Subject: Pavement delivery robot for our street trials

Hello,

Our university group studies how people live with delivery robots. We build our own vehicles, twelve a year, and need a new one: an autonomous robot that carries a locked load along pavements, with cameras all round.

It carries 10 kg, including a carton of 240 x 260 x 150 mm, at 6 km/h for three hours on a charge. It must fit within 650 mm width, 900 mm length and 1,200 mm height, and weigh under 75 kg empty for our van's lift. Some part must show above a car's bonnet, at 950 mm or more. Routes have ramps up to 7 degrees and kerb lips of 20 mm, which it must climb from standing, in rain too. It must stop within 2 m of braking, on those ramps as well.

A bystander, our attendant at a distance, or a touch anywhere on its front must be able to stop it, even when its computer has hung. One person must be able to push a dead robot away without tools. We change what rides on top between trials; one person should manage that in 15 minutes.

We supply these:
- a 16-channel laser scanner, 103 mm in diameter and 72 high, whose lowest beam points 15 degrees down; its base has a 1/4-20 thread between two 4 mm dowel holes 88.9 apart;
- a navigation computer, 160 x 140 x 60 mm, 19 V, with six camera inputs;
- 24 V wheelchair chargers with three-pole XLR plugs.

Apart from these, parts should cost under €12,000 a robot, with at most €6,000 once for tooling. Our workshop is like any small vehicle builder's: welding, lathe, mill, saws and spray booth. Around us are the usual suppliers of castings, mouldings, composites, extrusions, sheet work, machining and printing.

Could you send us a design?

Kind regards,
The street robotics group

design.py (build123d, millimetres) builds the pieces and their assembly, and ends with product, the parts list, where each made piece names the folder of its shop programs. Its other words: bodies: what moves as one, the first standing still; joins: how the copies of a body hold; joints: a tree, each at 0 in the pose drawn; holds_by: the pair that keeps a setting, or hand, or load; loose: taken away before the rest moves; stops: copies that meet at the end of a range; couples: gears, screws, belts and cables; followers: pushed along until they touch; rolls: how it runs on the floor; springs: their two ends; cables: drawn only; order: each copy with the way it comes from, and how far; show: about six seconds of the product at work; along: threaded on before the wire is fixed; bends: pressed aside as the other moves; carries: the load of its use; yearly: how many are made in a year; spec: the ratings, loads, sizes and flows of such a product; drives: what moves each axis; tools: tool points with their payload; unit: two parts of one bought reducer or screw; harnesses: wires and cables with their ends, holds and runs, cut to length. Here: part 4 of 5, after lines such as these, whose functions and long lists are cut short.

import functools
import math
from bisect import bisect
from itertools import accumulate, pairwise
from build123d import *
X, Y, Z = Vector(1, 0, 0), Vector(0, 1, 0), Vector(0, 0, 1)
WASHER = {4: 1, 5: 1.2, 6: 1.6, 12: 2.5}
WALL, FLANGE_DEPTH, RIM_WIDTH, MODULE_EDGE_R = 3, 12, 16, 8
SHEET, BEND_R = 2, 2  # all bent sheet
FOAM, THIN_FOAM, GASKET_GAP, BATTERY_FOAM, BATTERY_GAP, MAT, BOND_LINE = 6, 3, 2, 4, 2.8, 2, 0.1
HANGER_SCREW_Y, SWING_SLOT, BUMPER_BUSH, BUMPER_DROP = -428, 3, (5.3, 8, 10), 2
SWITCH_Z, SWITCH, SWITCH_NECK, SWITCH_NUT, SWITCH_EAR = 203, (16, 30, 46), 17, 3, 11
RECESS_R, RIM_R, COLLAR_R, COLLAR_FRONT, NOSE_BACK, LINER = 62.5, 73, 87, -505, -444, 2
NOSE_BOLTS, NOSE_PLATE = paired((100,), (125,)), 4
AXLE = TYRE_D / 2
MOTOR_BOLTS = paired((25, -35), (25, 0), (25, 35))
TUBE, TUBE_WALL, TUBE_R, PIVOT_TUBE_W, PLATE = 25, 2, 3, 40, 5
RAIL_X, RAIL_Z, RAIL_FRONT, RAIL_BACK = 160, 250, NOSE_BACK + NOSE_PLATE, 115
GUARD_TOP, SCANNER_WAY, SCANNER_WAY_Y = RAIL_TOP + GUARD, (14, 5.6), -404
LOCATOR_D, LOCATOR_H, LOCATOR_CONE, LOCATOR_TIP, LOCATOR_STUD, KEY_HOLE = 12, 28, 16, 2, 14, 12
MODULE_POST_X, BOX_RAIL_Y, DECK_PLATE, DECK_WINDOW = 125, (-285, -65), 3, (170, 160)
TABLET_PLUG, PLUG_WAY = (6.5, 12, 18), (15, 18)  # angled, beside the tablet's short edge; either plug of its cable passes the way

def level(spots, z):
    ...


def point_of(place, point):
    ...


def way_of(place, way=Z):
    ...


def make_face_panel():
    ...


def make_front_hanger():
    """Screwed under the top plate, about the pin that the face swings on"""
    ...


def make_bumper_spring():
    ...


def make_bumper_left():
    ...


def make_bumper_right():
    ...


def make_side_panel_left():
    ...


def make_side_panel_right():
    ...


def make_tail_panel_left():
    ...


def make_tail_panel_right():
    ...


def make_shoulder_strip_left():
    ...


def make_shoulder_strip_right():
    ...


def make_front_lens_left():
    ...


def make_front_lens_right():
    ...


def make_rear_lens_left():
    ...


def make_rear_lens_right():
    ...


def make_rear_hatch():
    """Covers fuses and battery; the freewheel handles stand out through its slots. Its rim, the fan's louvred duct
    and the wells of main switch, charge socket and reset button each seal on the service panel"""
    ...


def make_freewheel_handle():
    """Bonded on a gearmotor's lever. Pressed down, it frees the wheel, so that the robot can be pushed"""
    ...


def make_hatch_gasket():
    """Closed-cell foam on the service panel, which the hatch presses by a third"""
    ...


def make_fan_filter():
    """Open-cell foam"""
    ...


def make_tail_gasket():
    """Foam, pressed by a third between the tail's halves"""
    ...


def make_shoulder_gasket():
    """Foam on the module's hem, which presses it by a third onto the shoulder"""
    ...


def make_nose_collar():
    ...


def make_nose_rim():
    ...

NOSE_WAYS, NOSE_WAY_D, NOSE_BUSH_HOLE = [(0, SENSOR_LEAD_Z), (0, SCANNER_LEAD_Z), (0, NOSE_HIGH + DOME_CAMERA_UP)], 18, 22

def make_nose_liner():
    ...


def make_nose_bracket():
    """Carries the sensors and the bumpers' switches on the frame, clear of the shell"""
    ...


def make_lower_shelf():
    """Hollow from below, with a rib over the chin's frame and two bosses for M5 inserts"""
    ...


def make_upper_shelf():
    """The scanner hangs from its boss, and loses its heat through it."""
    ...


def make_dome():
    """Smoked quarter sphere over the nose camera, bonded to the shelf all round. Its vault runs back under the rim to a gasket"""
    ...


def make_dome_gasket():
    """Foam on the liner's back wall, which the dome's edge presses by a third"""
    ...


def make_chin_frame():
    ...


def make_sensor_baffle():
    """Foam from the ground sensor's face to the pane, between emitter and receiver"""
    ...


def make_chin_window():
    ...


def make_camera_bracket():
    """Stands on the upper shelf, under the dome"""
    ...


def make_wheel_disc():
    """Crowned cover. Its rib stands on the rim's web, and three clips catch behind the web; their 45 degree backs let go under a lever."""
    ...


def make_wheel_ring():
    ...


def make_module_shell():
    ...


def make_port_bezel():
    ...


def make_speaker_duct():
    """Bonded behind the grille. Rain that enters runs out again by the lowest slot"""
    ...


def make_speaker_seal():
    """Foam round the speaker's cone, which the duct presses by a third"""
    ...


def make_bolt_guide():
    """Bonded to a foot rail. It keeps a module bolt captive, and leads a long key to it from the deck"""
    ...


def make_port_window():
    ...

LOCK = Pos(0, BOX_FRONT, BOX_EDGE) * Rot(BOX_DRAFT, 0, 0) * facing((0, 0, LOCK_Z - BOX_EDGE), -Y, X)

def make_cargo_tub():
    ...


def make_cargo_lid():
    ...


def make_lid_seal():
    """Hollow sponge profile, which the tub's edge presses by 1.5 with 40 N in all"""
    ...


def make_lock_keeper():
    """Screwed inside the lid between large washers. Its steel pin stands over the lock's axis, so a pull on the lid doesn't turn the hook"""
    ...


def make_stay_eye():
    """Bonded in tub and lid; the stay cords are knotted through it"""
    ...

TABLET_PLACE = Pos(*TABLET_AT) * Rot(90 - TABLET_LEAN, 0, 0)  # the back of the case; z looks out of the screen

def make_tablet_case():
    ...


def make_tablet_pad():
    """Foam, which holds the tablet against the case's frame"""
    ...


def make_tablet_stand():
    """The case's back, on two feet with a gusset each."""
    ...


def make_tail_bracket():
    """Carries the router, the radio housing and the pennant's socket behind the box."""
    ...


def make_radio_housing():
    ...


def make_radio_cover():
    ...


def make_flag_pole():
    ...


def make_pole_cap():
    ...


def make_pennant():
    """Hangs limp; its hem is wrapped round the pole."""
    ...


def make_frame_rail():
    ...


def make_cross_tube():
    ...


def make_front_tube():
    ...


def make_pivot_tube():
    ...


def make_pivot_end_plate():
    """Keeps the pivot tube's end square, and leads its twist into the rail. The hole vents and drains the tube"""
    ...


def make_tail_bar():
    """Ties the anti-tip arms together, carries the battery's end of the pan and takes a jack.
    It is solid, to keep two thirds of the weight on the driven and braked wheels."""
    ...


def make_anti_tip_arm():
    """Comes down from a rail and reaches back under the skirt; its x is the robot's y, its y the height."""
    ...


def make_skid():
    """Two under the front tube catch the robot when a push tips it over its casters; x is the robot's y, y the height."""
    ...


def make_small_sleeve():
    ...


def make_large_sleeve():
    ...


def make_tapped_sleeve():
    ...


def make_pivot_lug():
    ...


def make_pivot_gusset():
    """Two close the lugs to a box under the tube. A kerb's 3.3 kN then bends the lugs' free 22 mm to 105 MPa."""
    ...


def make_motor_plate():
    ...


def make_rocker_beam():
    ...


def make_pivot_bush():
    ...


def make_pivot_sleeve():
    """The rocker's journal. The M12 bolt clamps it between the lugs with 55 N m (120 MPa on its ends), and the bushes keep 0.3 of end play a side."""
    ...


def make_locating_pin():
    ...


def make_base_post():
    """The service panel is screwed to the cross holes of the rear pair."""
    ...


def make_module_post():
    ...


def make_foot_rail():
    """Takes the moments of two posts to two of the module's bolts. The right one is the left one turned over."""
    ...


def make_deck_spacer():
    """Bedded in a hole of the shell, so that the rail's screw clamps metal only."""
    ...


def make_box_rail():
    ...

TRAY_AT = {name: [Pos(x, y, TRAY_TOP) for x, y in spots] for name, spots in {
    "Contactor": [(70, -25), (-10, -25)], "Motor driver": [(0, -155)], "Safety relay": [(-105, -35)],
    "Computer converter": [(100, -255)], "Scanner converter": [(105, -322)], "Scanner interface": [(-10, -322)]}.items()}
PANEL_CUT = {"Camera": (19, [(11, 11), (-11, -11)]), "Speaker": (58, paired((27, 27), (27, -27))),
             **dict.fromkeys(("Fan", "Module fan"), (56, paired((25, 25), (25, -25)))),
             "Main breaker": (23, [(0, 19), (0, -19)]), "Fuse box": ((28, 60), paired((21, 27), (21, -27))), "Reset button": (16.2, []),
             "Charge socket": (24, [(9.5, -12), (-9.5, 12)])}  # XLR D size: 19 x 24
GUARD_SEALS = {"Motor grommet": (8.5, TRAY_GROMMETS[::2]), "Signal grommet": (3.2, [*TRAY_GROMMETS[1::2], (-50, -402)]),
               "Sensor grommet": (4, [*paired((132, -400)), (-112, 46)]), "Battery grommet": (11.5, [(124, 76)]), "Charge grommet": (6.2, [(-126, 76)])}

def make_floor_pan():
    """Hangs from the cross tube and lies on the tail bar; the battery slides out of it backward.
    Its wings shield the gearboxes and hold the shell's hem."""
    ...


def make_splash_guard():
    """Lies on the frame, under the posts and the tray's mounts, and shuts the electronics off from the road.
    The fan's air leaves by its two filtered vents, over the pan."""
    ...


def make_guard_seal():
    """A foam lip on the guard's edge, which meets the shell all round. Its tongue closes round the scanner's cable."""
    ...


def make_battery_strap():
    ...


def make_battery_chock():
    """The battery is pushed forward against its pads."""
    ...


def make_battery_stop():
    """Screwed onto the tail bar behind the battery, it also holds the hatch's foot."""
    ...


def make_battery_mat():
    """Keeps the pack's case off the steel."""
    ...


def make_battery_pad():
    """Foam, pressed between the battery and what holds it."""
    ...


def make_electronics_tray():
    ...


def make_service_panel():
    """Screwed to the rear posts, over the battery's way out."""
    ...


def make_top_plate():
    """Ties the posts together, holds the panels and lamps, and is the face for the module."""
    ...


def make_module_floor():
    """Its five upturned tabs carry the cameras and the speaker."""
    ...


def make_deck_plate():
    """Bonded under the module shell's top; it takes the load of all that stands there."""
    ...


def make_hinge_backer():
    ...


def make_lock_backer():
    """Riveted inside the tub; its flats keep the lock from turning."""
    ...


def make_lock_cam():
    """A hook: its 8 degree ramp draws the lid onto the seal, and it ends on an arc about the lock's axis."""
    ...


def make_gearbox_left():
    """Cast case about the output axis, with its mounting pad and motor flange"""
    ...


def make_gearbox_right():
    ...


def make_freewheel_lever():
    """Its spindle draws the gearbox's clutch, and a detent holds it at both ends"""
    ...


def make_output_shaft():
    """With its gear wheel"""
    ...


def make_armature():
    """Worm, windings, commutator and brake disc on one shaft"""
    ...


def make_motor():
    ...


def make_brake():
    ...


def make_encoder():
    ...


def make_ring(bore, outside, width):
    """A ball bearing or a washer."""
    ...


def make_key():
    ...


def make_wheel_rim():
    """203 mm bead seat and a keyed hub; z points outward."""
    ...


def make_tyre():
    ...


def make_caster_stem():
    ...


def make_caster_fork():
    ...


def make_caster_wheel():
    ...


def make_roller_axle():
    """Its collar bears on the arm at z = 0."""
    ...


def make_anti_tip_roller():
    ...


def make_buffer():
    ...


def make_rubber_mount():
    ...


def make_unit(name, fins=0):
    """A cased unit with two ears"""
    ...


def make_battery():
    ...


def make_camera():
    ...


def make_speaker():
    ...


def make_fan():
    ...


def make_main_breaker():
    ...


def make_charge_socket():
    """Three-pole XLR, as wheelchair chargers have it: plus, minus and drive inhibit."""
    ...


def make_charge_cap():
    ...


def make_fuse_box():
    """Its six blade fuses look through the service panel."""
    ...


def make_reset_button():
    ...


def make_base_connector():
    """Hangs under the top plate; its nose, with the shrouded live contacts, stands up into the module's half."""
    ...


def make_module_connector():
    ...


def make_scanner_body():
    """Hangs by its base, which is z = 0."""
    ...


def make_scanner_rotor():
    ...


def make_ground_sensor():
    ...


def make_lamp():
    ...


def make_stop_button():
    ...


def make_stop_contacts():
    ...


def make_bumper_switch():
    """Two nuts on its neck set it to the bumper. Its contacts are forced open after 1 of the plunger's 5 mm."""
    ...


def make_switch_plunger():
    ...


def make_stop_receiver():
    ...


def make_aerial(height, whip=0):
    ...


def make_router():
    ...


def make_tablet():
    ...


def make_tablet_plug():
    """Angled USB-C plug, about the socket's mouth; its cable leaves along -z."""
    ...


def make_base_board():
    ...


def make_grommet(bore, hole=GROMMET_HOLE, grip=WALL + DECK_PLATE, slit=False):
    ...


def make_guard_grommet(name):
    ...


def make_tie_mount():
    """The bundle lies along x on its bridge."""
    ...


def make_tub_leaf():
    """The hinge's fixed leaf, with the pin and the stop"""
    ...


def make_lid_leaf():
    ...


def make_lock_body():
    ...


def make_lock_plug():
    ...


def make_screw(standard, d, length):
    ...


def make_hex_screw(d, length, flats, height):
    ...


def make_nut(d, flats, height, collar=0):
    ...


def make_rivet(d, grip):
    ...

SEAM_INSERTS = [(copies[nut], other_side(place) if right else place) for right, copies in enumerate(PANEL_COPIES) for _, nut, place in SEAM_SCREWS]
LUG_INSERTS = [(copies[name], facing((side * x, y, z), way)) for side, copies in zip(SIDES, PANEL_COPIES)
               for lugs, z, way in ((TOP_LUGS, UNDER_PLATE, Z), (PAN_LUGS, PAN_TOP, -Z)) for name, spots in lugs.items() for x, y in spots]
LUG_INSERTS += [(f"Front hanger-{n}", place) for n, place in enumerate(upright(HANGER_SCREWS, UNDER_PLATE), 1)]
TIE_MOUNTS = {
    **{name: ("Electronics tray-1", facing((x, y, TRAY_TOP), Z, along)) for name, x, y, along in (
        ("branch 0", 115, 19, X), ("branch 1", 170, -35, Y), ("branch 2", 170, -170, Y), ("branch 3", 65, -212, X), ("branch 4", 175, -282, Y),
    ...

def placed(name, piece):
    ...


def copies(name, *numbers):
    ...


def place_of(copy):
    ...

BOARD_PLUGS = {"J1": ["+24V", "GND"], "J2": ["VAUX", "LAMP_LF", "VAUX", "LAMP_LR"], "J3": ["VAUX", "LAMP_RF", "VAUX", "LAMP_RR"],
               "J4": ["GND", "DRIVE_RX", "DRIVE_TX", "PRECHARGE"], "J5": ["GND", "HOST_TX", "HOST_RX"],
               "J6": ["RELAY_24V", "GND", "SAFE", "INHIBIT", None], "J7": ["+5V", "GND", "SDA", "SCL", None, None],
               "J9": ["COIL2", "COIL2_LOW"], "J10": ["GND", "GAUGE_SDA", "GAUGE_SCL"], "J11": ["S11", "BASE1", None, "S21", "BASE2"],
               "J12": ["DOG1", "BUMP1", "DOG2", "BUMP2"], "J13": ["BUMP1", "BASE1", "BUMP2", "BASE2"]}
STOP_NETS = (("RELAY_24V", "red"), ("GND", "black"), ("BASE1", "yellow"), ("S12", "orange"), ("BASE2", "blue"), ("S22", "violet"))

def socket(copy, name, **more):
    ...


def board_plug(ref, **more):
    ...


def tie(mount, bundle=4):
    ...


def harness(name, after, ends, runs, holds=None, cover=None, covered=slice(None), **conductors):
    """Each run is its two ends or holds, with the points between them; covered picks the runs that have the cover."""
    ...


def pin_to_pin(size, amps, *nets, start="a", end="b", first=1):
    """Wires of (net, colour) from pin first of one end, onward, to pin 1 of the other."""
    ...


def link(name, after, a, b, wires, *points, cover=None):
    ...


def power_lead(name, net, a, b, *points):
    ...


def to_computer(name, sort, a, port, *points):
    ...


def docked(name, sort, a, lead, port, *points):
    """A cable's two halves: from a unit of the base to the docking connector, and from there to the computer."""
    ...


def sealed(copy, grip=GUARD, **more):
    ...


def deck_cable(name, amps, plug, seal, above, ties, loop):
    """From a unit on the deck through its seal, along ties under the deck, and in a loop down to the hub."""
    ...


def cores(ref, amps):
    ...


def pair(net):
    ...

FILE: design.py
def side_harnesses(n, hand, s):
    name, plug = hand.capitalize(), f"J{n + 1}"
    _, front, _, rear = BOARD_PLUGS[plug]
    return [
        harness(f"{name} motor", BASE_WIRED,
                {"a": socket(f"Motor-{n}", "lead"), "b": socket("Motor driver-1", hand, pitch=7.5), "relay": socket("Safety relay-1", f"{hand} brake")},
                [["a", "seal"], ["seal", "y"], ["y", (s * 92, -140, 323), "b"],
                 *([["y", (108, -118, 326), (92, -97, 310), "t1"], ["t1", (30, -92, 322), (-15, -84, 307), "t2"], ["t2", (-84, -80, 325), "relay"]]
                   if s > 0 else [["y", (-120, -115, 326), "relay"]])],
                {"seal": sealed(f"Motor grommet-{n}"), "y": {"at": [s * 114, -140, 305], "along": [-s * 0.2, 0, 1]},
                 **{f"t{k}": tie(f"brake {k}", 2) for k in (1, 2) if s > 0}}, "braid", slice(2),
                wires=[[f"M{n}A", "a.1", "b.1", "2.5 mm2 silicone red", 8], [f"M{n}B", "a.2", "b.2", "2.5 mm2 silicone black", 8],
                       [f"BRAKE{n}A", "a.3", "relay.1", "0.5 mm2 white", 0.5], [f"BRAKE{n}B", "a.4", "b.3", "0.5 mm2 grey", 0.5]]),
        harness(f"{name} encoder", BASE_WIRED, {"a": socket(f"Encoder-{n}", "lead"), "b": socket("Motor driver-1", f"{hand} encoder")},
                [["a", "seal"], ["seal", (s * 115, -192, 301), (s * 92, -183, 320), "b"]], {"seal": sealed(f"Signal grommet-{n}")}, "twisted",
                wires=pin_to_pin("AWG24", 0.05, ("ENC5V", "red"), ("GND", "black"), (f"ENC{n}A", "yellow"), (f"ENC{n}B", "green"))),
        harness(f"{name} bumper", NOSE_WIRED, {"a": board_plug(f"J{n + 11}", fitted_in_place=True, keyed="labelled L and R"), "b": socket(f"Bumper switch-{n}", "lead")},
                [*([["a", (-72, -303, 338), "t1"], ["t1", (-58, -366, 292), "t2"], ["t2", (85, -378, 300), (118, -394, 308), "seal"]] if s > 0
                   else [["a", (-114, -303, 338), "t1"], ["t1", (-124, -382, 304), "seal"]]), ["seal", "b"]],
                {"seal": sealed(f"Sensor grommet-{n}"), **{f"t{k}": tie(f"{hand} bumper {k}") for k in ((1, 2) if s > 0 else (1,))}},
                cables=[{"kind": "4x0.14 cable", "d": 4, "from": "a", "to": "b", "cores": cores(f"J{n + 11}", 0.1)}]),
        harness(f"{name} lamps", PLATE_WIRED,
                {"a": board_plug(plug, keyed="labelled L and R"), "front": socket(f"Lamp-{2 * n - 1}", "lead"), "rear": socket(f"Lamp-{2 * n}", "lead")},
                [["a", (-35, -280, 375) if s > 0 else (-83, -225, 385), (s * 95, -232, 425), "t1"], ["t1", (s * 157, -243, 426), "t2"],
                 ["t2", (s * 176, -316, 419), (s * 200, -328, 418), "front"], ["t1", (s * 152, -222, 426), "t3"], ["t3", "t4"],
                 ["t4", (s * 170, 0, 420), (s * 200, 23, 420), "rear"]],
                {f"t{k}": tie(f"{hand} lamp {k}") for k in (1, 2, 3, 4)}, "twisted",
                wires=pin_to_pin("AWG22", 0.05, ("VAUX", "red"), (front, "yellow"), end="front") + pin_to_pin("AWG22", 0.05, ("VAUX", "red"), (rear, "orange"), end="rear", first=3))]


BASE_WIRED, NOSE_WIRED, PLATE_WIRED, BATTERY_IN, MODULE_WIRED = "Tray screw-1", "Nose nut-1", "Plate screw-1", "Stop screw-1", "@module"
HOOD_WIRED, HOOD_ON, HOOD_PLUG = "Deck screw-1", "@hood", {"by": "Micro-Fit 2x3", "at": [-103, -20, 470], "row": [1, 0, 0]}
COAX, ETHERNET, USB = ({"kind": kind, "d": d, "amps": 0.1} for kind, d in (("coax", 2.8), ("Cat6", 5), ("USB cable", 3.5)))
SUPPLY = {"kind": "2x0.75 cable", "d": 5, "cores": [["+19V", "1", "1", "red", 3], ["GND", "2", "2", "black", 3]]}
SERIAL = pin_to_pin("AWG24", 0.01, *zip(BOARD_PLUGS["J5"], ("black", "yellow", "green")))
HANDS = ((1, "left", 1), (2, "right", -1))
HARNESSES = [
    harness("Battery", BASE_WIRED,
            {"a": socket("Battery-1", "power", after=BATTERY_IN), "plus": socket("Main breaker-1", "line"), "minus": socket("Fuse box-1", "minus in")},
            [["a", (105, 134, 210), (124, 106, 216), "seal"], ["seal", "plus"], ["seal", (110, 84, 303), (85, 88, 309), "minus"]],
            {"seal": sealed("Battery grommet-1")}, "braid",
            wires=[["BAT+", "a.1", "plus.1", "6 mm2 silicone red", 22], ["GND", "a.2", "minus.1", "6 mm2 silicone black", 22]]),
    power_lead("Breaker to bus", "+24V", socket("Main breaker-1", "load"), socket("Fuse box-1", "plus in"), (124, 72, 380), (100, 86, 394)),
    power_lead("Bus to contactor", "+24V", socket("Fuse box-1", "plus on"), socket("Contactor-1", "in", out=[0, 1, 0])),
    power_lead("Contactor link", "K1OUT", socket("Contactor-1", "out"), socket("Contactor-2", "in")),
    power_lead("Driver plus", "VMOT", socket("Contactor-2", "out", out=[0, -1, 0]), socket("Motor driver-1", "plus")),
    harness("Driver minus", BASE_WIRED, {"a": socket("Fuse box-1", "minus on"), "b": socket("Motor driver-1", "minus")},
            [["a", "t1"], ["t1", "t2"], ["t2", "b"]], {f"t{k}": tie(f"driver {k}", 6) for k in (1, 2)}, wires=pin_to_pin("6 mm2 silicone", 22, ("GND", "black"))),
    harness("Branches", BASE_WIRED,
            {"a": socket("Fuse box-1", "branches"), "v19": socket("Computer converter-1", "in"), "v12": socket("Scanner converter-1", "in"), "board": board_plug("J1")},
            [["a", (62, 34, 324), "t0"], ["t0", (156, 5, 308), "t1"], ["t1", "t2"], ["t2", (166, -240, 310), "v19"], ["t2", "t4"], ["t4", (168, -314, 310), "v12"],
             ["t2", (150, -212, 305), "t3"], ["t3", (0, -214, 322), (-28, -221, 338), "board"]],
            {f"t{k}": tie(f"branch {k}", 6) for k in range(5)},
            wires=pin_to_pin("AWG18", 3, *pair("+24V_PC"), end="v19") + pin_to_pin("AWG20", 0.5, *pair("+24V_SCAN"), end="v12", first=3)
            + pin_to_pin("AWG22", 0.5, *pair("+24V"), end="board", first=5)),
    harness("Service", BASE_WIRED, {"a": socket("Fuse box-1", "service"), "fan": socket("Fan-1", "lead"), "relay": socket("Safety relay-1", "supply")},
            [["a", (-2, 54, 368), (-22, 74, 398), (-35, 95, 398), "fan"], ["a", (0, 40, 335), "t"], ["t", (-85, 14, 314), "relay"]], {"t": tie("service")},
            wires=pin_to_pin("AWG24", 0.1, *pair("+24V_FAN"), end="fan") + pin_to_pin("AWG20", 1.4, *pair("+24V_COILS"), end="relay", first=3)),
    harness("Interlock", BASE_WIRED,
            {"a": board_plug("J6"), "b": socket("Safety relay-1", "board"), "charge": socket("Charge socket-1", "cups", pitch=7),
             "pack": socket("Battery-1", "charge", after=BATTERY_IN)},
            [["a", (-122, -232, 340), (-165, -248, 315), "t1"], ["t1", "t2"], ["t2", (-166, -50, 322), "b"], ["t2", "t3"],
             ["t3", (-155, 38, 318), (-108, 54, 328), "charge"], ["charge", (-110, 62, 312), "seal"],
             ["seal", (-128, 100, 218), (-105, 134, 209), "pack"]],
            {**{f"t{k}": tie(f"relay {k}") for k in (1, 2, 3)}, "seal": sealed("Charge grommet-1")}, "braid", slice(5, 7),
            wires=[*pin_to_pin("AWG24", 0.2, *zip(BOARD_PLUGS["J6"], ("red", "black", "white"))), ["INHIBIT", "a.4", "charge.3", "AWG24 blue", 0.01],
                   *pin_to_pin("AWG16", 6, *pair("CHARGE"), start="pack", end="charge")]),
    harness("Battery gauge", BASE_WIRED, {"a": board_plug("J10"), "b": socket("Battery-1", "gauge", after=BATTERY_IN)},
            [["a", (-112, -226, 362), (-146, -206, 335), "t1"], ["t1", "t2"], ["t2", (-156, -25, 306), (-135, 22, 312), "seal"], ["seal", (-112, 85, 238), (-102, 132, 236), "b"]],
            {**{f"t{k}": tie(f"gauge {k}") for k in (1, 2)}, "seal": sealed("Sensor grommet-3")},
            cables=[{"kind": "3x0.14 screened cable", "d": 4, "from": "a", "to": "b", "cores": cores("J10", 0.01)}]),
    harness("Coils", BASE_WIRED,
            {"a": socket("Safety relay-1", "coils"), "board": board_plug("J9"), **{f"k{n}": socket(f"Contactor-{n}", "coil", keyed="labelled K1 and K2") for n in (1, 2)}},
            [["a", "y"], ["y", (40, -10, 363), "k1"], ["y", (-24, -12, 353), "k2"], ["y", (-40, -55, 362), (-76, -115, 320), "t"], ["t", (-76, -202, 325), "board"]],
            {"y": {"at": [-50, -28, 358], "along": [1, 0.4, 0]}, "t": tie("coils", 3)},
            wires=[*pin_to_pin("AWG22", 0.2, *pair("COIL1"), end="k1"), ["COIL2", "a.3", "k2.1", "AWG22 red", 0.2],
                   ["COIL2", "a.4", "board.1", "AWG24 red", 0.4], ["COIL2_LOW", "k2.2", "board.2", "AWG24 grey", 0.2],
                   *[[net, a, b, "AWG22 brown", 0.05] for net, a, b in (("Y1", "a.5", "k1.3"), ("MIRROR", "k1.4", "k2.3"), ("Y2", "k2.4", "a.6"))]]),
    link("Reset", BASE_WIRED, socket("Reset button-1", "lead"), socket("Safety relay-1", "start"), pin_to_pin("AWG24", 0.05, ("S33", "blue"), ("S34", "white"))),
    link("Enable", BASE_WIRED, socket("Safety relay-1", "enable"), socket("Motor driver-1", "enable"), pin_to_pin("AWG24", 0.01, ("EN1", "orange"), ("EN2", "violet"))),
    link("Driver serial", BASE_WIRED, board_plug("J4"), socket("Motor driver-1", "serial"),
         pin_to_pin("AWG24", 0.05, *zip(BOARD_PLUGS["J4"], ("black", "yellow", "green", "red"))), (-52, -220, 336), (-40, -207, 330)),
    link("Scanner supply", BASE_WIRED, socket("Scanner converter-1", "out"), socket("Scanner interface-1", "power"), pin_to_pin("AWG20", 1, *pair("+12V"))),
    *[one for hand in HANDS for one in side_harnesses(*hand)],
    harness("Scanner", NOSE_WIRED, {"a": socket("Scanner body-1", "lead"), "b": socket("Scanner interface-1", "scanner", fitted_in_place=True)},
            [["a", (0, -432, 259), (0, SCANNER_WAY_Y, GUARD_TOP + THIN_FOAM / 2), (0, -368, 309), "b"]],
            cables=[{"kind": "8x0.14 screened cable", "d": 5.5, "from": "a", "to": "b", "amps": 0.8}]),
    harness("Ground sensor", NOSE_WIRED, {"a": board_plug("J7", fitted_in_place=True), "b": socket("Ground sensor-1", "bus")},
            [["a", (-93, -303, 335), "t1"], ["t1", (-76, -384, 302), "seal"], ["seal", "t2"], ["t2", (-32, -406, 190), (-4, -420, 160), "b"]],
            {**{f"t{k}": tie(f"sensor {k}") for k in (1, 2)}, "seal": sealed("Signal grommet-3")}, "sleeve",
            wires=pin_to_pin("AWG26", 0.1, *zip(BOARD_PLUGS["J7"], ("red", "black", "blue", "yellow")))),
    *docked("Computer supply", SUPPLY, ("Computer converter-1", "out"), "power", "power", (32, -268, 325), (38, -330, 355), (50, -372, 385)),
    link("Computer serial", PLATE_WIRED, board_plug("J5"), socket("Base connector-1", "serial"), SERIAL, (-58, -300, 350), (-38, -365, 385), cover="twisted"),
    link("Computer serial, module", MODULE_WIRED, socket("Module connector-1", "serial"), socket("Computer-1", "serial"), SERIAL, cover="twisted"),
    *docked("Scanner data", ETHERNET, ("Scanner interface-1", "net"), "net", "net"),
    *[to_computer(f"Camera {n}", COAX, (f"Camera-{n}", "video"), f"camera {n}") for n in range(1, 6)],
    harness("Nose camera", PLATE_WIRED, {"a": socket("Camera-6", "video", after="Camera foot screw-1"), "b": socket("Base connector-1", "camera")},
            [["a", "seal"], ["seal", (14, -385, 350), "b"]], {"seal": sealed("Coax grommet-1", LINER + NOSE_PLATE)}, cables=[{**COAX, "from": "a", "to": "b"}]),
    to_computer("Nose camera, module", COAX, ("Module connector-1", "camera"), "camera 6"),
    to_computer("Hub", USB, ("USB hub-1", "host"), "hub"),
    harness("Hub supply", MODULE_WIRED, {"a": socket("Module connector-1", "hub"), "b": socket("USB hub-1", "power")}, [["a", "t1"], ["t1", "t2"], ["t2", "b"]],
            {f"t{k}": tie(f"hub {k}") for k in (1, 2)}, "twisted", wires=pin_to_pin("AWG20", 0.7, *pair("+19V"))),
    to_computer("Inertial unit", USB, ("Inertial unit-1", "usb"), "inertial"),
    deck_cable("Tablet", 1, socket("Tablet-1", "usb", drawn="Tablet plug-1", out=list(-way_of(TABLET_PLACE)),
                                   at=list(point_of(place_of("Tablet plug-1"), (TABLET_PLUG[0] / 2, 0, 3 - TABLET_PLUG[2])))),
               "Thin cable seal-1", [(76, -372, 696), (48, -359, 682)], ["tablet 1", "tablet 2"],
               [(97, -85, 610), (92, -130, 585), (88, -180, 555), (84, -120, 525), (80, 0, 530)]),
    deck_cable("Router", 1.2, socket("Router-1", "usb"), "Thin cable seal-2", [], ["router"], [(24, -140, 615), (30, -165, 565), (36, -110, 525), (44, 0, 530)]),
    harness("Speaker", MODULE_WIRED, {"a": socket("Speaker-1", "lead"), "b": socket("Computer-1", "speaker")}, [["a", "t"], ["t", "b"]],
            {"t": tie("speaker")}, "twisted", wires=pin_to_pin("AWG24", 0.6, ("SPKA", "red"), ("SPKB", "black"))),
    link("Module fan", MODULE_WIRED, socket("Module fan-1", "lead"), socket("Computer-1", "fan"), pin_to_pin("AWG24", 0.1, *pair("FAN")), (-18, -60, 456)),
    harness("Stop loop", PLATE_WIRED, {"a": socket("Safety relay-1", "loop"), "b": socket("Base connector-1", "stop"), "board": board_plug("J11")},
            [["a", (-105, -48, 414), "t1"], ["t1", "t2"], ["t2", (-120, -232, 416), "t3"], ["t3", (-110, -340, 408), (-72, -370, 385), "b"], ["t2", (-128, -250, 385), "board"]],
            {f"t{k}": tie(f"base stop {k}", 6) for k in (1, 2, 3)}, "sleeve",
            wires=[[net, a, b, f"AWG24 {colour}", 0.1] for net, a, b, colour in (
                ("RELAY_24V", "a.1", "b.1", "red"), ("GND", "a.2", "b.2", "black"),
                ("S11", "a.3", "board.1", "yellow"), ("BASE1", "board.2", "b.3", "yellow"), ("S12", "b.4", "a.4", "orange"),
                ("S21", "a.5", "board.4", "blue"), ("BASE2", "board.5", "b.5", "blue"), ("S22", "b.6", "a.6", "violet"))]),
    harness("Stop loop, module", MODULE_WIRED, {"a": socket("Module connector-1", "stop"), "b": {**HOOD_PLUG, "out": [0, -1, 0], "mates": "Stop loop, hood.a"}},
            [["a", (-75, -310, 453), "t1"], ["t1", "t2"], ["t2", "b"]], {f"t{k}": tie(f"module stop {k}", 6) for k in (1, 2)}, "sleeve",
            wires=pin_to_pin("AWG24", 0.1, *STOP_NETS)),
    harness("Stop loop, hood", HOOD_WIRED,
            {"a": {**HOOD_PLUG, "out": [0, 1, 0], "mates": "Stop loop, module.b", "after": HOOD_ON}, "button": socket("Stop contacts-1", "terminals", pitch=7),
             "jacket": {"by": "strip", "at": [-45, 8, 570], "along": [0.7, 0.5, 0.5]}, "radio": socket("Stop receiver-1", "loop")},
            [["a", (-95, 40, 495), (-80, 0, 525), (-70, -110, 525), (-70, -150, 575), (-75, -115, 622), "t"], ["t", "y"], ["y", "button"], ["y", "jacket"], ["jacket", "seal"],
             ["seal", (-15, 55, 700), (30, 95, 719), "radio"]],
            {"t": tie("hood stop", 6), "y": {"at": [-75, -25, 580], "along": [0, 0.6, -1]}, "seal": sealed("Thick cable seal-1", WALL + DECK_PLATE)},
            "sleeve", slice(4),
            wires=[[net, a, b, f"AWG24 {colour}", 0.1] for net, a, b, colour in (
                ("RELAY_24V", "a.1", "jacket.1", "red"), ("GND", "a.2", "jacket.2", "black"),
                ("BASE1", "a.3", "button.1", "yellow"), ("CH1", "button.2", "jacket.3", "yellow"), ("S12", "jacket.4", "a.4", "orange"),
                ("BASE2", "a.5", "button.3", "blue"), ("CH2", "button.4", "jacket.5", "blue"), ("S22", "jacket.6", "a.6", "violet"))],
            cables=[{"kind": "6x0.2 cable", "d": 5, "from": "jacket", "to": "radio",
                     "cores": [[net, str(pin), str(pin), colour, 0.1]
                               for pin, (net, (_, colour)) in enumerate(zip(("RELAY_24V", "GND", "CH1", "S12", "CH2", "S22"), STOP_NETS), 1)]}])]


# ---------------------------------------------------------------- joins and order of assembly

def joined(how, host, guests):
    return [[guest, host, how] for guest in guests]


def paired_up(how, guests, hosts):
    return [[guest, host, how] for guest, host in zip(guests, hosts, strict=True)]


def put(what, way=Z, travel=60):
    return {"put": [what] if isinstance(what, str) else what, "from": list(way), "travel": travel}


def axially(what, travel=20, sense=1):
    """Each copy comes in along its own z; those that share a direction share a step."""
    steps = {}
    for copy in copies(what) if isinstance(what, str) else what:
        steps.setdefault(tuple(round(v * sense, 5) + 0.0 for v in way_of(place_of(copy))), []).append(copy)
    return [put(some, way, travel) for way, some in steps.items()]


def group(name, first, *steps):
    return {"group": name, "steps": [{"put": [first]}, *steps]}


def inserts_of(host):
    return [f"{name}-{n}" for name, table in (("Seam insert", SEAM_INSERTS), ("Lug insert", LUG_INSERTS)) for n, (copy, _) in enumerate(table, 1) if copy == host]


def mounts_on(host):
    return [mount for mount, (copy, _) in zip(copies("Tie mount"), TIE_MOUNTS.values()) if copy == host]


def one_of_each(n, *names):
    return [f"{name}-{n}" for name in names]


CABLE_SEALS = copies("Thin cable seal") + copies("Thick cable seal")
GUARD_GROMMETS = [copy for name in GUARD_SEALS for copy in copies(name)]

JOINS = [
    # MIG fillet welds; those of the sleeves lie in chamfers and are ground flush
    *[join for n, rail in enumerate(copies("Frame rail"), 1)
      for join in joined("weld", rail, ["Cross tube-1", "Front tube-1", "Pivot tube-1", f"Pivot end plate-{n}", f"Motor plate-{n}", f"Anti-tip arm-{n}"])],
    *joined("weld", "Pivot tube-1", copies("Pivot lug") + copies("Pivot end plate")),
    *joined("weld", "Front tube-1", copies("Skid")),
    *[join for host in ("Pivot tube-1", *copies("Pivot lug")) for join in joined("weld", host, copies("Pivot gusset"))],
    *paired_up("weld", copies("Small sleeve"), copies("Frame rail", 1, 1, 2, 2)),
    *paired_up("weld", copies("Tapped sleeve"), 2 * ["Cross tube-1"] + 2 * ["Front tube-1"]),
    *paired_up("weld", copies("Large sleeve"), copies("Frame rail", 1, 1, 2, 2) + 4 * ["Front tube-1"]),
    # Bushes, dowels and keys are pressed; nuts and standoffs are clinched, and inserts melted in
    *joined("press", "Rocker beam-1", copies("Pivot bush")),
    *joined("press", "Upper shelf-1", copies("Scanner dowel")),
    *paired_up("press", copies("Wheel key"), copies("Output shaft")),
    *joined("press", "Electronics tray-1", copies("Tray nut") + copies("Standoff")),
    *joined("press", "Module floor-1", copies("Floor nut")),
    *paired_up("press", copies("Hatch nut"), 2 * ["Service panel-1"] + 2 * ["Battery stop-1"]),
    *joined("press", "Top plate-1", copies("Module nut")),
    *joined("press", "Deck plate-1", copies("Deck nut")),
    *paired_up("press", copies("Strap nut"), 2 * ["Battery strap-1"] + 2 * ["Battery chock-1"] + 2 * ["Battery strap-2"]),
    *[join for host in dict(SEAM_INSERTS + LUG_INSERTS) for join in joined("press", host, inserts_of(host))],
    *joined("press", "Nose collar-1", copies("Collar insert")), *joined("press", "Lower shelf-1", copies("Shelf insert")),
    ["Pole insert-1", "Tail bracket-1", "press"],
    # Clips and grommets
    *paired_up("snap", copies("Wheel disc"), copies("Wheel rim")),
    *joined("snap", "Electronics tray-1", copies("Tray grommet")), *joined("snap", "Splash guard-1", GUARD_GROMMETS), ["Coax grommet-1", "Nose liner-1", "snap"],
    *joined("snap", "Deck plate-1", CABLE_SEALS + copies("Deck plug")),
    # Methacrylate adhesive on trim, polyurethane under the deck, adhesive backing on foam, mat, lamps and tie mounts
    *paired_up("glue", copies("Wheel ring"), copies("Wheel disc")),
    *[join for _, hand, _ in HANDS for join in joined("glue", f"Side panel {hand}-1", [f"Tail panel {hand}-1", f"Shoulder strip {hand}-1", f"Front lens {hand}-1"])],
    *[[f"Rear lens {hand}-1", f"Tail panel {hand}-1", "glue"] for _, hand, _ in HANDS],
    ["Nose rim-1", "Nose collar-1", "glue"], ["Dome-1", "Upper shelf-1", "glue"], ["Dome gasket-1", "Nose liner-1", "glue"],
    *joined("glue", "Splash guard-1", ["Guard seal-1", *copies("Fan filter", 2, 3)]), *joined("glue", "Face panel-1", copies("Hanger pin")),
    *paired_up("glue", copies("Freewheel handle"), copies("Freewheel lever")),
    ["Chin window-1", "Chin frame-1", "glue"], ["Sensor baffle-1", "Ground sensor-1", "glue"],
    ["Hatch gasket-1", "Service panel-1", "glue"], ["Tail gasket-1", "Tail panel left-1", "glue"],
    ["Speaker seal-1", "Module floor-1", "glue"], *paired_up("glue", copies("Bolt guide"), copies("Foot rail", 1, 1, 2, 2)),
    *joined("glue", "Deck plate-1", copies("Deck spacer")),
    *joined("glue", "Module shell-1", ["Deck plate-1", "Shoulder gasket-1", "Speaker duct-1", *copies("Port bezel")]),
    *paired_up("glue", copies("Port window"), copies("Port bezel")),
    *paired_up("glue", copies("Battery pad"), 2 * copies("Battery strap") + 2 * ["Battery chock-1"]), ["Battery mat-1", "Floor pan-1", "glue"],
    *paired_up("glue", copies("Tie mount"), [host for host, _ in TIE_MOUNTS.values()]),
    *joined("glue", "Top plate-1", copies("Lamp")), *joined("glue", "Tablet stand-1", copies("Tablet pad")),
    *joined("glue", "Cargo tub-1", [*copies("Hinge backer", 1, 2), *copies("Stay eye", 1, 2)]),
    *joined("glue", "Cargo lid-1", ["Lid seal-1", *copies("Hinge backer", 3, 4), *copies("Stay eye", 3, 4)]),
    ["Keeper pin-1", "Lock keeper-1", "glue"],
    *joined("glue", "Flag pole-1", ["Pennant-1", "Pole cap-1"])]

# Screws into metal threads take medium threadlocker; nuts on bolts have nylon inserts
ORDER = [
    # The welded frame
    {"put": copies("Frame rail")}, put(copies("Cross tube")), put(["Front tube-1", "Pivot tube-1"], -Z), *axially("Pivot end plate"),
    put(copies("Motor plate"), -Z), put(copies("Anti-tip arm"), -Z), put(copies("Skid"), -Z), put(copies("Pivot gusset"), -Z),
    *axially("Pivot lug"), *axially("Small sleeve", 30), *axially("Large sleeve", 30), *axially("Tapped sleeve", 30), *axially(mounts_on("Front tube-1")),
    *[put(one_of_each(n, "Roller axle", "Anti-tip roller"), X * side) for n, _, side in HANDS], *axially("Roller nut"),
    # Gearmotors
    *[put([f"Gearbox {hand}-1", *one_of_each(n, "Motor", "Brake", "Encoder", "Armature", "Output shaft", "Freewheel lever"),
           *copies("Output bearing", 2 * n - 1, 2 * n), *copies("Armature bearing", 2 * n - 1, 2 * n)], -Z, 100) for n, hand, _ in HANDS],
    *axially("Motor screw"), put(copies("Freewheel handle"), Y),
    # The splash guard, clamped under the posts and the tray's mounts
    group("guard", "Splash guard-1", put(["Guard seal-1", *copies("Fan filter", 2, 3), *GUARD_GROMMETS, *mounts_on("Splash guard-1")])), put("@guard"),
    put(copies("Base post")), *axially("Post bolt", 45), put(copies("Rubber mount")), *axially("Mount bolt", 35),
    # The empty pan comes up from below, and the tail bar goes under it
    *[group(f"strap {n}", f"Battery strap-{n}", put(copies("Strap nut", 4 * n - 3, 4 * n - 2), Z, 10), put(copies("Battery pad", n, n + 2), -Z, 180)) for n in (1, 2)],
    group("chock", "Battery chock-1", put(copies("Strap nut", 3, 4), Z, 10), put(copies("Battery pad", 5, 6), Y)),
    group("pan", "Floor pan-1", put("Battery mat-1", Z, 180), put("@chock", Z, 180), put("@strap 1", Z, 180), *axially("Strap screw")),
    put("@pan", -Z, 220), *axially("Pan washer"), *axially("Pan bolt", 180), put("Tail bar-1", -Z), *axially("Bar bolt", 30), put("@strap 2", Y), *axially("Tail bolt", 45),
    # Rocker and casters
    group("rocker", "Rocker beam-1", *axially("Pivot bush"), *axially("Pivot sleeve", 50, -1),
          *[put(one_of_each(n, "Caster stem", "Caster fork", "Caster wheel"), -Z) for n in (1, 2)], *axially("Caster nut"), *axially("Buffer")),
    put("@rocker", -Z, 100), *axially("Pivot bolt", 85), *axially("Pivot washer", 35), *axially("Pivot nut", 35),
    # Service panel
    group("service panel", "Service panel-1", *axially(copies("Hatch nut", 1, 2)), put(["Fan-1", "Main breaker-1", "Charge socket-1", "Fuse box-1"], -Y),
          *axially("Service screw"), *axially("Reset button", 40), *axially("Reset nut", 40), put("Hatch gasket-1", Y)),
    put("@service panel", Y, 80), *axially("Panel washer"), *axially("Panel bolt"),
    # Electronics tray, built and tried on the bench
    group("tray", "Electronics tray-1", *axially("Tray nut"), put(copies("Standoff"), -Z), put(copies("Tray grommet", 1, 2, 3, 4)), put(mounts_on("Electronics tray-1")),
          put([copy for name in TRAY_AT for copy in copies(name)]), *axially("Tray unit screw"), put("Base board-1"), *axially("Board screw")),
    put("@tray", Z, 200), *axially("Tray screw"),
    # Nose; the camera's coax is screwed on before the dome is bonded over it
    group("nose camera", "Camera bracket-1", put("Camera-6", Y), *axially("Nose camera screw")),
    group("scanner", "Upper shelf-1", put(copies("Scanner dowel"), -Z), put(one_of_each(1, "Scanner body", "Scanner window", "Scanner rotor"), -Z),
          *axially("Scanner screw", 45), put("@nose camera"), *axially("Camera foot screw"), put("Dome-1", Z, 80)),
    group("lower shelf", "Lower shelf-1", *axially("Shelf insert")),
    *[{"group": f"{hand} switch", "steps": [{"put": one_of_each(n, "Bumper switch", "Switch plunger")}, put(f"Switch nut-{n}", -Y)]} for n, hand, _ in HANDS],
    group("chin", "Chin frame-1", put("Chin window-1", Y)),
    group("collar", "Nose collar-1", *axially("Collar insert"), put("Nose rim-1", -Y)),
    group("liner", "Nose liner-1", *axially("Ground sensor", 65, -1), *axially("Sensor screw"), put("Sensor baffle-1", -Y), put(["Dome gasket-1", "Coax grommet-1"], -Y, 70)),
    group("nose", "Nose bracket-1", put("@liner", -Y), put("@scanner", -Y, 80), put("@lower shelf", -Y, 80), *axially("Shelf screw"),
          put("@chin", -Y, 90), *axially("Chin screw"), put("@collar", -Y, 140), *axially("Collar screw"),
          put("@left switch", Y), put("@right switch", Y), put(copies("Switch nut", 3, 4), -Y)),
    put("@nose", -Y), *axially("Nose washer"), *axially("Nose bolt", 45), *axially("Nose nut"),
    # Top plate
    group("top plate", "Top plate-1", *axially("Module nut"), *axially("Locating pin"), *axially("Pin nut"), put(copies("Lamp")),
          put("Base connector-1", -Z), *axially("Base connector screw"), *axially(mounts_on("Top plate-1"))),
    put("@top plate"), *axially("Plate screw"),
    # Lower shell
    *[step for _, hand, side in HANDS for step in (
        group(f"{hand} tail", f"Tail panel {hand}-1", *axially(inserts_of(f"Tail panel {hand}-1"), 10), *[put("Tail gasket-1", -X)] * (side > 0)),
        group(f"{hand} flank", f"Side panel {hand}-1", *axially(inserts_of(f"Side panel {hand}-1"), 10), put(f"@{hand} tail", Y),
              *[put(f"{name} {hand}-1", X * side, 100) for name in ("Shoulder strip", "Front lens", "Rear lens")]),
        put(f"@{hand} flank", X * side, 280))],
    *[group(f"{hand} bumper", f"Bumper {hand}-1", *axially(inserts_of(f"Bumper {hand}-1"), 10)) for _, hand, _ in HANDS],
    *[group(f"{hand} hanger", f"Front hanger-{n}", *axially(inserts_of(f"Front hanger-{n}"), 10)) for n, hand, _ in HANDS],
    group("front", "Face panel-1", put("@left bumper", -Z), put("@right bumper", -Z), *axially("Seam screw", 15),
          put("@left hanger", Y), put("@right hanger", Y), *axially("Hanger pin", 30), put(copies("Bumper spring"), Y)),
    put("@front", -Y, 240), *axially("Shell screw", 15), *axially("Bumper bush"), *axially("Bumper washer"), *axially("Bumper bolt", 180),
    # The battery slides in from behind, and the hatch shuts over it
    group("stop", "Battery stop-1", *axially(copies("Hatch nut", 3, 4))),
    put("Battery-1", Y, 220), put("@stop", Y, 120), *axially("Stop screw"),
    group("hatch", "Rear hatch-1", put("Fan filter-1", -Y), put("Charge cap-1", Y)), put("@hatch", Y), *axially("Hatch screw", 45),
    # Wheels
    *[step for n, hand, side in HANDS for step in (
        put(f"Wheel key-{n}", Z, 10), put(one_of_each(n, "Wheel rim", "Tyre"), X * side, 80), put(f"Wheel washer-{n}", X * side), put(f"Wheel screw-{n}", X * side),
        group(f"{hand} disc", f"Wheel disc-{n}", put(f"Wheel ring-{n}", X * -side)), put(f"@{hand} disc", X * side))],
    # Module
    group("module", "Module floor-1", *axially("Floor nut"), *axially([*copies("Camera", 1, 2, 3, 4, 5), "Speaker-1", "Module fan-1"], 30, -1), *axially("Module unit screw"),
          put(["Computer-1", "Inertial unit-1", "USB hub-1"]), *axially("Floor unit screw"), put(copies("Foot rail"), Z, 100), put(copies("Module post")), *axially("Module post screw"),
          put("Module connector-1"), *axially("Module connector screw"), *axially("Speaker seal"), *axially(mounts_on("Module floor-1"))),
    # The module's four bolts stay captive in their guides: a long key undoes them through the deck, and it lifts off whole
    put("@module"), *axially("Module bolt"), *axially("Bolt guide"),
    # Tablet and radios
    group("stand", "Tablet stand-1", *axially("Tablet pad")),
    group("screen", "Tablet-1", put("Tablet plug-1", X)),
    group("tablet", "Tablet case-1", put("@screen", -way_of(TABLET_PLACE)), put("@stand", -way_of(TABLET_PLACE)), *axially("Case screw", 10)),
    group("radios", "Tail bracket-1", *axially("Pole insert"), put("Radio housing-1", Y), put("Stop receiver-1", Y), *axially("Receiver screw"),
          put("Radio cover-1", Y), *axially("Cover screw"), put("Stub aerial-1"), put("Whip aerial-1"), put("Router-1"), *axially("Router screw", 30)),
    # The hood is fitted out and wired on the bench. Its three leads are plugged in while it is held over the posts
    group("deck", "Deck plate-1", *axially("Deck nut"), *axially(mounts_on("Deck plate-1"))),
    group("hood", "Module shell-1", put("@deck", -Z, 200), put("Speaker duct-1", Y), *axially("Port bezel"), *axially("Port window"), put(CABLE_SEALS),
          put("Stop button-1"), put("Stop contacts-1", -Z, 30), put("Shoulder gasket-1", -Z), *axially("Deck plug", 30), *axially("Deck spacer"),
          put("@tablet"), put("@radios", Z, 80), *axially("Deck screw", 35)),
    put("@hood", Z, 200), put(copies("Box rail")), *axially("Rail screw", 40),
    # Cargo box
    group("tub", "Cargo tub-1", put(copies("Hinge backer", 1, 2), -Y), *axially(copies("Stay eye", 1, 2)), put(["Lock body-1", "Lock plug-1"], way_of(LOCK)),
          *axially("Lock backer", 20, -1), *axially("Lock rivet"), *axially("Lock nut"), *axially("Lock cam", 20, -1), *axially("Cam screw")),
    put("@tub", Z, 160), *axially("Box washer"), *axially("Box screw"),
    group("keeper", "Lock keeper-1", *axially("Keeper pin", 30, -1)),
    group("lid", "Cargo lid-1", put(copies("Hinge backer", 3, 4), -Y), put("Lid seal-1", -Z), put("@keeper", Y),
          *axially("Keeper seal"), *axially("Keeper screw"), *axially("Keeper washer"), *axially("Keeper nut"), *axially(copies("Stay eye", 3, 4))),
    {**put("@lid"), "aside": {"Lock cam-1": [0, 20, 0]}},  # the hook is turned open for this, not pushed aside
    *[put(one_of_each(n, "Tub leaf", "Lid leaf"), Y, 30) for n in (1, 2)], *axially("Hinge rivet"),
    # Pennant
    group("flag", "Flag pole-1", put("Pennant-1", Z, 250), put("Pole cap-1")),
    put("@flag", Z, 80), *axially("Pole screw")]


# ---------------------------------------------------------------- the product

STEEL, STRONG_STEEL, BAR_ALLOY, SHEET_ALLOY = "mild steel S235", "structural steel S355", "aluminium 6061-T6", "aluminium 5052-H32"
WHITE, BLUE, BLACK, FRAME_BLACK = "white paint", "#14559c paint", "black plastic", "black paint"
SMOKED, LENS = "#252c2e translucent plastic", "#ff5a46 translucent plastic"
GEARMOTOR = "wheelchair gear motor 24 V 230 W, worm gearbox 32.88:1, with spring brake, freewheel lever with detent, and encoder, IP54"
DRIVE_WHEEL = "wheelchair drive wheel 12.5 x 2.25 inch, grey tyre 57-203 on an alloy rim, 17 mm keyed hub"
CASTER = "swivel castor 125 x 32 with an offset of 28, sealed ball bearings, M12 stem, 80 kg"
ROLLER = "wheelchair anti-tip roller 50 x 20 on its M8 axle bolt"
DOCKING = "blind-mate docking connector with leads: 2 x 10 A, 9 signals, Ethernet and coax"
LIDAR = "16-channel laser scanner 103 x 72 with its own motor, 12 V 8 W"
HINGE = "cranked torque hinge 2 N m with a stop at 100 degrees"
CAM_LOCK = "quarter-turn cam lock with detent, 16 x 14 barrel"
LIMIT_SWITCH = "limit switch with sprung plunger in an M12 neck, 2 NC with forced opening, 24 V 3 A, IP67, with cable"


def made(folder, material, finish):
    return {"folder": folder, "material": material, "finish": finish}


def stainless(name):
    return {"bought": name, "finish": "stainless steel"}


def unit(name, finish, grams, tapped_holes=()):
    return {"bought": name, "finish": finish, "grams": grams, **({"threads": tapped_holes} if tapped_holes else {})}


def threads(d, pitch, spots, way, length, male=False):
    return [{"male": male, "d": d, "pitch": pitch, "from": list(spot), "to": list(Vector(spot) + way * length)} for spot in spots]


def panel_threads(name):
    return threads(3, 0.5, level(PANEL_CUT[name][1], 0), -Z, 8)


def hinge(name, on, place, axis, **more):
    return {"name": name, "type": "hinge", "on": on, "moves": name, "at": list(place.position), "axis": list(axis), **more}


GEARBOX_THREADS = threads(6, 1, level(MOTOR_BOLTS, RAIL_Z - PLATE - AXLE), -Z, 14)

if __name__ == "__main__":
    assembly = Compound(children=[
        *placed("Frame rail", make_frame_rail()),  # Frame rail
        *placed("Cross tube", make_cross_tube()),  # Cross tube
        *placed("Front tube", make_front_tube()),  # Front tube
        *placed("Pivot tube", make_pivot_tube()),  # Pivot tube
        *placed("Pivot end plate", make_pivot_end_plate()),  # Pivot end plate
        *placed("Tail bar", make_tail_bar()),  # Tail bar
        *placed("Anti-tip arm", make_anti_tip_arm()),  # Anti-tip arm
        *placed("Skid", make_skid()),  # Skid
        *placed("Pivot lug", make_pivot_lug()),  # Pivot lug
        *placed("Pivot gusset", make_pivot_gusset()),  # Pivot gusset
        *placed("Motor plate", make_motor_plate()),  # Motor plate
        *placed("Small sleeve", make_small_sleeve()),  # Small sleeve
        *placed("Large sleeve", make_large_sleeve()),  # Large sleeve
        *placed("Tapped sleeve", make_tapped_sleeve()),  # Tapped sleeve
        *placed("Floor pan", make_floor_pan()),  # Floor pan
        *placed("Battery strap", make_battery_strap()),  # Battery strap
        *placed("Battery chock", make_battery_chock()),  # Battery chock
        *placed("Battery stop", make_battery_stop()),  # Battery stop
        *placed("Service panel", make_service_panel()),  # Service panel
        *placed("Rocker beam", make_rocker_beam()),  # Rocker beam
        *placed("Pivot bush", make_pivot_bush()),  # Pivot bush
        *placed("Pivot sleeve", make_pivot_sleeve()),  # Pivot sleeve
        *placed("Locating pin", make_locating_pin()),  # Locating pin
        *placed("Lock cam", make_lock_cam()),  # Lock cam
        *placed("Base post", make_base_post()),  # Base post
        *placed("Module post", make_module_post()),  # Module post
        *placed("Foot rail", make_foot_rail()),  # Foot rail
        *placed("Deck spacer", make_deck_spacer()),  # Deck spacer
        *placed("Box rail", make_box_rail()),  # Box rail
        *placed("Electronics tray", make_electronics_tray()),  # Electronics tray
        *placed("Splash guard", make_splash_guard()),  # Splash guard
        *placed("Top plate", make_top_plate()),  # Top plate
        *placed("Module floor", make_module_floor()),  # Module floor
        *placed("Deck plate", make_deck_plate()),  # Deck plate
        *placed("Nose bracket", make_nose_bracket()),  # Nose bracket
        *placed("Camera bracket", make_camera_bracket()),  # Camera bracket
        *placed("Hinge backer", make_hinge_backer()),  # Hinge backer
        *placed("Lock backer", make_lock_backer()),  # Lock backer
        *placed("Face panel", make_face_panel()),  # Face panel
        *placed("Bumper left", make_bumper_left()),  # Bumper left
        *placed("Bumper right", make_bumper_right()),  # Bumper right
        *placed("Side panel left", make_side_panel_left()),  # Side panel left
        *placed("Side panel right", make_side_panel_right()),  # Side panel right
        *placed("Tail panel left", make_tail_panel_left()),  # Tail panel left
        *placed("Tail panel right", make_tail_panel_right()),  # Tail panel right
        *placed("Rear hatch", make_rear_hatch()),  # Rear hatch
        *placed("Nose collar", make_nose_collar()),  # Nose collar
        *placed("Chin frame", make_chin_frame()),  # Chin frame
        *placed("Wheel disc", make_wheel_disc()),  # Wheel disc
        *placed("Tablet case", make_tablet_case()),  # Tablet case
        *placed("Tablet stand", make_tablet_stand()),  # Tablet stand
        *placed("Radio housing", make_radio_housing()),  # Radio housing
        *placed("Radio cover", make_radio_cover()),  # Radio cover
        *placed("Shoulder strip left", make_shoulder_strip_left()),  # Shoulder strip left
        *placed("Shoulder strip right", make_shoulder_strip_right()),  # Shoulder strip right
        *placed("Front lens left", make_front_lens_left()),  # Front lens left
        *placed("Front lens right", make_front_lens_right()),  # Front lens right
        *placed("Rear lens left", make_rear_lens_left()),  # Rear lens left
        *placed("Rear lens right", make_rear_lens_right()),  # Rear lens right
        *placed("Nose rim", make_nose_rim()),  # Nose rim
        *placed("Wheel ring", make_wheel_ring()),  # Wheel ring
        *placed("Upper shelf", make_upper_shelf()),  # Upper shelf

        *placed("Lower shelf", make_lower_shelf()),  # Lower shelf
        *placed("Nose liner", make_nose_liner()),  # Nose liner
        *placed("Port bezel", make_port_bezel()),  # Port bezel
        *placed("Tail bracket", make_tail_bracket()),  # Tail bracket
        *placed("Lock keeper", make_lock_keeper()),  # Lock keeper
        *placed("Stay eye", make_stay_eye()),  # Stay eye
        *placed("Speaker duct", make_speaker_duct()),  # Speaker duct
        *placed("Bolt guide", make_bolt_guide()),  # Bolt guide
        *placed("Front hanger", make_front_hanger()),  # Front hanger
        *placed("Freewheel handle", make_freewheel_handle()),  # Freewheel handle
        *placed("Bumper spring", make_bumper_spring()),  # Bumper spring
        *placed("Pole cap", make_pole_cap()),  # Pole cap
        *placed("Dome", make_dome()),  # Dome
        *placed("Chin window", make_chin_window()),  # Chin window
        *placed("Port window", make_port_window()),  # Port window
        *placed("Module shell", make_module_shell()),  # Module shell
        *placed("Cargo tub", make_cargo_tub()),  # Cargo tub
        *placed("Cargo lid", make_cargo_lid()),  # Cargo lid
        *placed("Lid seal", make_lid_seal()),  # Lid seal
        *placed("Battery mat", make_battery_mat()),  # Battery mat
        *placed("Tablet pad", make_tablet_pad()),  # Tablet pad
        *placed("Battery pad", make_battery_pad()),  # Battery pad
        *placed("Shoulder gasket", make_shoulder_gasket()),  # Shoulder gasket
        *placed("Hatch gasket", make_hatch_gasket()),  # Hatch gasket
        *placed("Tail gasket", make_tail_gasket()),  # Tail gasket
        *placed("Dome gasket", make_dome_gasket()),  # Dome gasket
        *placed("Guard seal", make_guard_seal()),  # Guard seal
        *placed("Speaker seal", make_speaker_seal()),  # Speaker seal
        *placed("Sensor baffle", make_sensor_baffle()),  # Sensor baffle
        *placed("Fan filter", make_fan_filter()),  # Fan filter
        *placed("Pennant", make_pennant()),  # Pennant
        *placed("Base board", make_base_board()),  # Base board
        *placed("Gearbox left", make_gearbox_left()),  # Gearbox left
        *placed("Gearbox right", make_gearbox_right()),  # Gearbox right
        *placed("Freewheel lever", make_freewheel_lever()),  # Freewheel lever
        *placed("Motor", make_motor()),  # Motor
        *placed("Brake", make_brake()),  # Brake
        *placed("Encoder", make_encoder()),  # Encoder
        *placed("Armature", make_armature()),  # Armature
        *placed("Output shaft", make_output_shaft()),  # Output shaft
        *placed("Output bearing", make_ring(20, 42, 12)),  # Output bearing
        *placed("Armature bearing", make_ring(10, 26, 8)),  # Armature bearing
        *placed("Wheel key", make_key()),  # Wheel key
        *placed("Wheel rim", make_wheel_rim()),  # Wheel rim
        *placed("Tyre", make_tyre()),  # Tyre
        *placed("Wheel washer", make_ring(8.4, 24, 2)),  # Wheel washer
        *placed("Pan washer", make_ring(5.3, 15, WASHER[5])),  # Pan washer
        *placed("Panel washer", make_ring(5.3, 15, WASHER[5])),  # Panel washer
        *placed("Keeper washer", make_ring(4.3, 12, WASHER[4])),  # Keeper washer
        *placed("Keeper seal", make_ring(4.3, 12, WASHER[4])),  # Keeper seal
        *placed("Bumper bush", make_ring(*BUMPER_BUSH)),  # Bumper bush
        *placed("Bumper washer", make_ring(5.3, 15, WASHER[5])),  # Bumper washer
        *placed("Nose washer", make_ring(6.4, 18, WASHER[6])),  # Nose washer
        *placed("Box washer", make_ring(6.4, 19, WASHER[6])),  # Box washer
        *placed("Flag pole", make_flag_pole()),  # Flag pole
        *placed("Caster stem", make_caster_stem()),  # Caster stem
        *placed("Caster fork", make_caster_fork()),  # Caster fork
        *placed("Caster wheel", make_caster_wheel()),  # Caster wheel
        *placed("Roller axle", make_roller_axle()),  # Roller axle
        *placed("Anti-tip roller", make_anti_tip_roller()),  # Anti-tip roller
        *placed("Buffer", make_buffer()),  # Buffer
        *placed("Rubber mount", make_rubber_mount()),  # Rubber mount
        *placed("Battery", make_battery()),  # Battery
        *placed("Main breaker", make_main_breaker()),  # Main breaker
        *placed("Charge socket", make_charge_socket()),  # Charge socket
        *placed("Charge cap", make_charge_cap()),  # Charge cap
        *placed("Reset button", make_reset_button()),  # Reset button
        *placed("Reset nut", make_nut(16, 19, 4)),  # Reset nut
        *placed("Base connector", make_base_connector()),  # Base connector
        *placed("Module connector", make_module_connector()),  # Module connector
        *placed("Fan", make_fan()),  # Fan
        *placed("Module fan", make_fan()),  # Module fan
        *placed("Fuse box", make_fuse_box()),  # Fuse box
        *placed("Contactor", make_unit("Contactor")),  # Contactor
        *placed("Motor driver", make_unit("Motor driver", 11)),  # Motor driver
        *placed("Safety relay", make_unit("Safety relay")),  # Safety relay
        *placed("Computer converter", make_unit("Computer converter", 8)),  # Computer converter
        *placed("Scanner converter", make_unit("Scanner converter", 6)),  # Scanner converter
        *placed("Scanner interface", make_unit("Scanner interface")),  # Scanner interface
        *placed("Computer", make_unit("Computer", 17)),  # Computer
        *placed("Inertial unit", make_unit("Inertial unit")),  # Inertial unit
        *placed("USB hub", make_unit("USB hub")),  # USB hub
        *placed("Camera", make_camera()),  # Camera
        *placed("Speaker", make_speaker()),  # Speaker
        *placed("Scanner body", make_scanner_body()),  # Scanner body
        *placed("Scanner window", make_ring(97, 101, 34)),  # Scanner window
        *placed("Scanner rotor", make_scanner_rotor()),  # Scanner rotor
        *placed("Scanner screw", make_screw("ISO4762", 6.35, 15.9)),  # Scanner screw
        *placed("Ground sensor", make_ground_sensor()),  # Ground sensor
        *placed("Lamp", make_lamp()),  # Lamp
        *placed("Stop button", make_stop_button()),  # Stop button
        *placed("Stop contacts", make_stop_contacts()),  # Stop contacts
        *placed("Bumper switch", make_bumper_switch()),  # Bumper switch
        *placed("Switch plunger", make_switch_plunger()),  # Switch plunger
        *placed("Switch nut", make_nut(12, 17, SWITCH_NUT)),  # Switch nut
        *placed("Stop receiver", make_stop_receiver()),  # Stop receiver
        *placed("Whip aerial", make_aerial(30, 84)),  # Whip aerial
        *placed("Stub aerial", make_aerial(52)),  # Stub aerial
        *placed("Router", make_router()),  # Router
        *placed("Tablet", make_tablet()),  # Tablet
        *placed("Tablet plug", make_tablet_plug()),  # Tablet plug
        *placed("Tray grommet", make_grommet(15, grip=SHEET)),  # Tray grommet
        *placed("Motor grommet", make_guard_grommet("Motor grommet")),  # Motor grommet
        *placed("Signal grommet", make_guard_grommet("Signal grommet")),  # Signal grommet
        *placed("Sensor grommet", make_guard_grommet("Sensor grommet")),  # Sensor grommet
        *placed("Battery grommet", make_guard_grommet("Battery grommet")),  # Battery grommet
        *placed("Charge grommet", make_guard_grommet("Charge grommet")),  # Charge grommet
        *placed("Coax grommet", make_grommet(2.8, NOSE_WAY_D, LINER + NOSE_PLATE - 0.2, slit=True)),  # Coax grommet
        *placed("Thin cable seal", make_grommet(3.5, slit=True)),  # Thin cable seal
        *placed("Thick cable seal", make_grommet(4.9, slit=True)),  # Thick cable seal
        *placed("Deck plug", make_grommet(0, KEY_HOLE)),  # Deck plug
        *placed("Tie mount", make_tie_mount()),  # Tie mount
        *placed("Tub leaf", make_tub_leaf()),  # Tub leaf
        *placed("Lid leaf", make_lid_leaf()),  # Lid leaf
        *placed("Lock body", make_lock_body()),  # Lock body
        *placed("Lock plug", make_lock_plug()),  # Lock plug
        *placed("Lock nut", make_nut(16, 19, 4)),  # Lock nut
        *placed("Motor screw", make_hex_screw(6, 16, 10, 4)),  # Motor screw
        *placed("Wheel screw", make_screw("ISO4762", 8, 20)),  # Wheel screw
        *placed("Post bolt", make_screw("ISO4762", 6, 40)),  # Post bolt
        *placed("Nose bolt", make_screw("ISO4762", 6, 40)),  # Nose bolt
        *placed("Plate screw", make_screw("ISO7380", 6, 16)),  # Plate screw
        *placed("Module post screw", make_screw("ISO7380", 6, 25)),  # Module post screw
        *placed("Box screw", make_screw("ISO7380", 6, 16)),  # Box screw
        *placed("Mount bolt", make_screw("ISO7380", 5, 30)),  # Mount bolt
        *placed("Tray screw", make_screw("ISO7380", 5, 8)),  # Tray screw
        *placed("Strap screw", make_screw("ISO7380", 5, 8)),  # Strap screw
        *placed("Pan bolt", make_screw("ISO4762", 5, 12)),  # Pan bolt
        *placed("Panel bolt", make_screw("ISO4762", 5, 12)),  # Panel bolt
        *placed("Pivot bolt", make_screw("ISO4762", 12, 80)),  # Pivot bolt
        *placed("Bar bolt", make_screw("ISO4762", 8, 20)),  # Bar bolt
        *placed("Stop screw", make_screw("ISO7380", 5, 12)),  # Stop screw
        *placed("Bumper bolt", make_screw("ISO4762", 5, 20)),  # Bumper bolt
        *placed("Tail bolt", make_screw("ISO7380", 5, 40)),  # Tail bolt
        *placed("Base connector screw", make_screw("ISO7380", 4, 12)),  # Base connector screw
        *placed("Module connector screw", make_screw("ISO7380", 4, 10)),  # Module connector screw
        *placed("Tray unit screw", make_screw("ISO4762", 4, 8)),  # Tray unit screw
        *placed("Floor unit screw", make_screw("ISO4762", 4, 8)),  # Floor unit screw
        *placed("Camera foot screw", make_screw("ISO4762", 4, 8)),  # Camera foot screw
        *placed("Board screw", make_screw("ISO7380", 3, 6)),  # Board screw
        *placed("Service screw", make_screw("ISO7380", 3, 8)),  # Service screw
        *placed("Nose camera screw", make_screw("ISO7380", 3, 8)),  # Nose camera screw
        *placed("Module unit screw", make_screw("ISO7380", 3, 8)),  # Module unit screw
        *placed("Hatch screw", make_screw("ISO4762", 4, 10)),  # Hatch screw
        *placed("Collar screw", make_screw("ISO4762", 4, 10)),  # Collar screw
        *placed("Router screw", make_screw("ISO4762", 4, 10)),  # Router screw
        *placed("Sensor screw", make_screw("ISO4762", 3, 12)),  # Sensor screw
        *placed("Shelf screw", make_screw("ISO4762", 5, 16)),  # Shelf screw
        *placed("Seam screw", make_screw("ISO4762", 4, 12)),  # Seam screw
        *placed("Shell screw", make_screw("ISO7380", 5, 12)),  # Shell screw
        *placed("Module bolt", make_screw("ISO4762", 6, 25)),  # Module bolt
        *placed("Deck screw", make_screw("ISO7380", 4, 16)),  # Deck screw
        *placed("Receiver screw", make_screw("ISO7380", 4, 20)),  # Receiver screw
        *placed("Rail screw", make_screw("ISO4762", 6, 30)),  # Rail screw
        *placed("Cam screw", make_screw("ISO7380", 4, 8)),  # Cam screw
        *placed("Case screw", make_screw("TAPPING", 2.9, 9.5)),  # Case screw
        *placed("Cover screw", make_screw("TAPPING", 2.9, 9.5)),  # Cover screw
        *placed("Chin screw", make_screw("TAPPING", 2.9, 16)),  # Chin screw
        *placed("Hinge rivet", make_rivet(4, 10)),  # Hinge rivet
        *placed("Keeper screw", make_screw("ISO7380", 4, 16)),  # Keeper screw
        *placed("Keeper nut", make_nut(4, 7, 3.2, 5)),  # Keeper nut
        *placed("Lock rivet", make_rivet(3, 11)),  # Lock rivet
        *placed("Caster nut", make_nut(12, 18, 10.8, 14.4)),  # Caster nut
        *placed("Pivot nut", make_nut(12, 18, 10.8, 14.4)),  # Pivot nut
        *placed("Roller nut", make_nut(8, 13, 6.8, 9.2)),  # Roller nut
        *placed("Nose nut", make_nut(6, 10, 5.2, 7)),  # Nose nut
        *placed("Pin nut", make_nut(5, 8, 4.7, 6.2)),  # Pin nut
        *placed("Pivot washer", make_ring(13, 24, WASHER[12])),  # Pivot washer
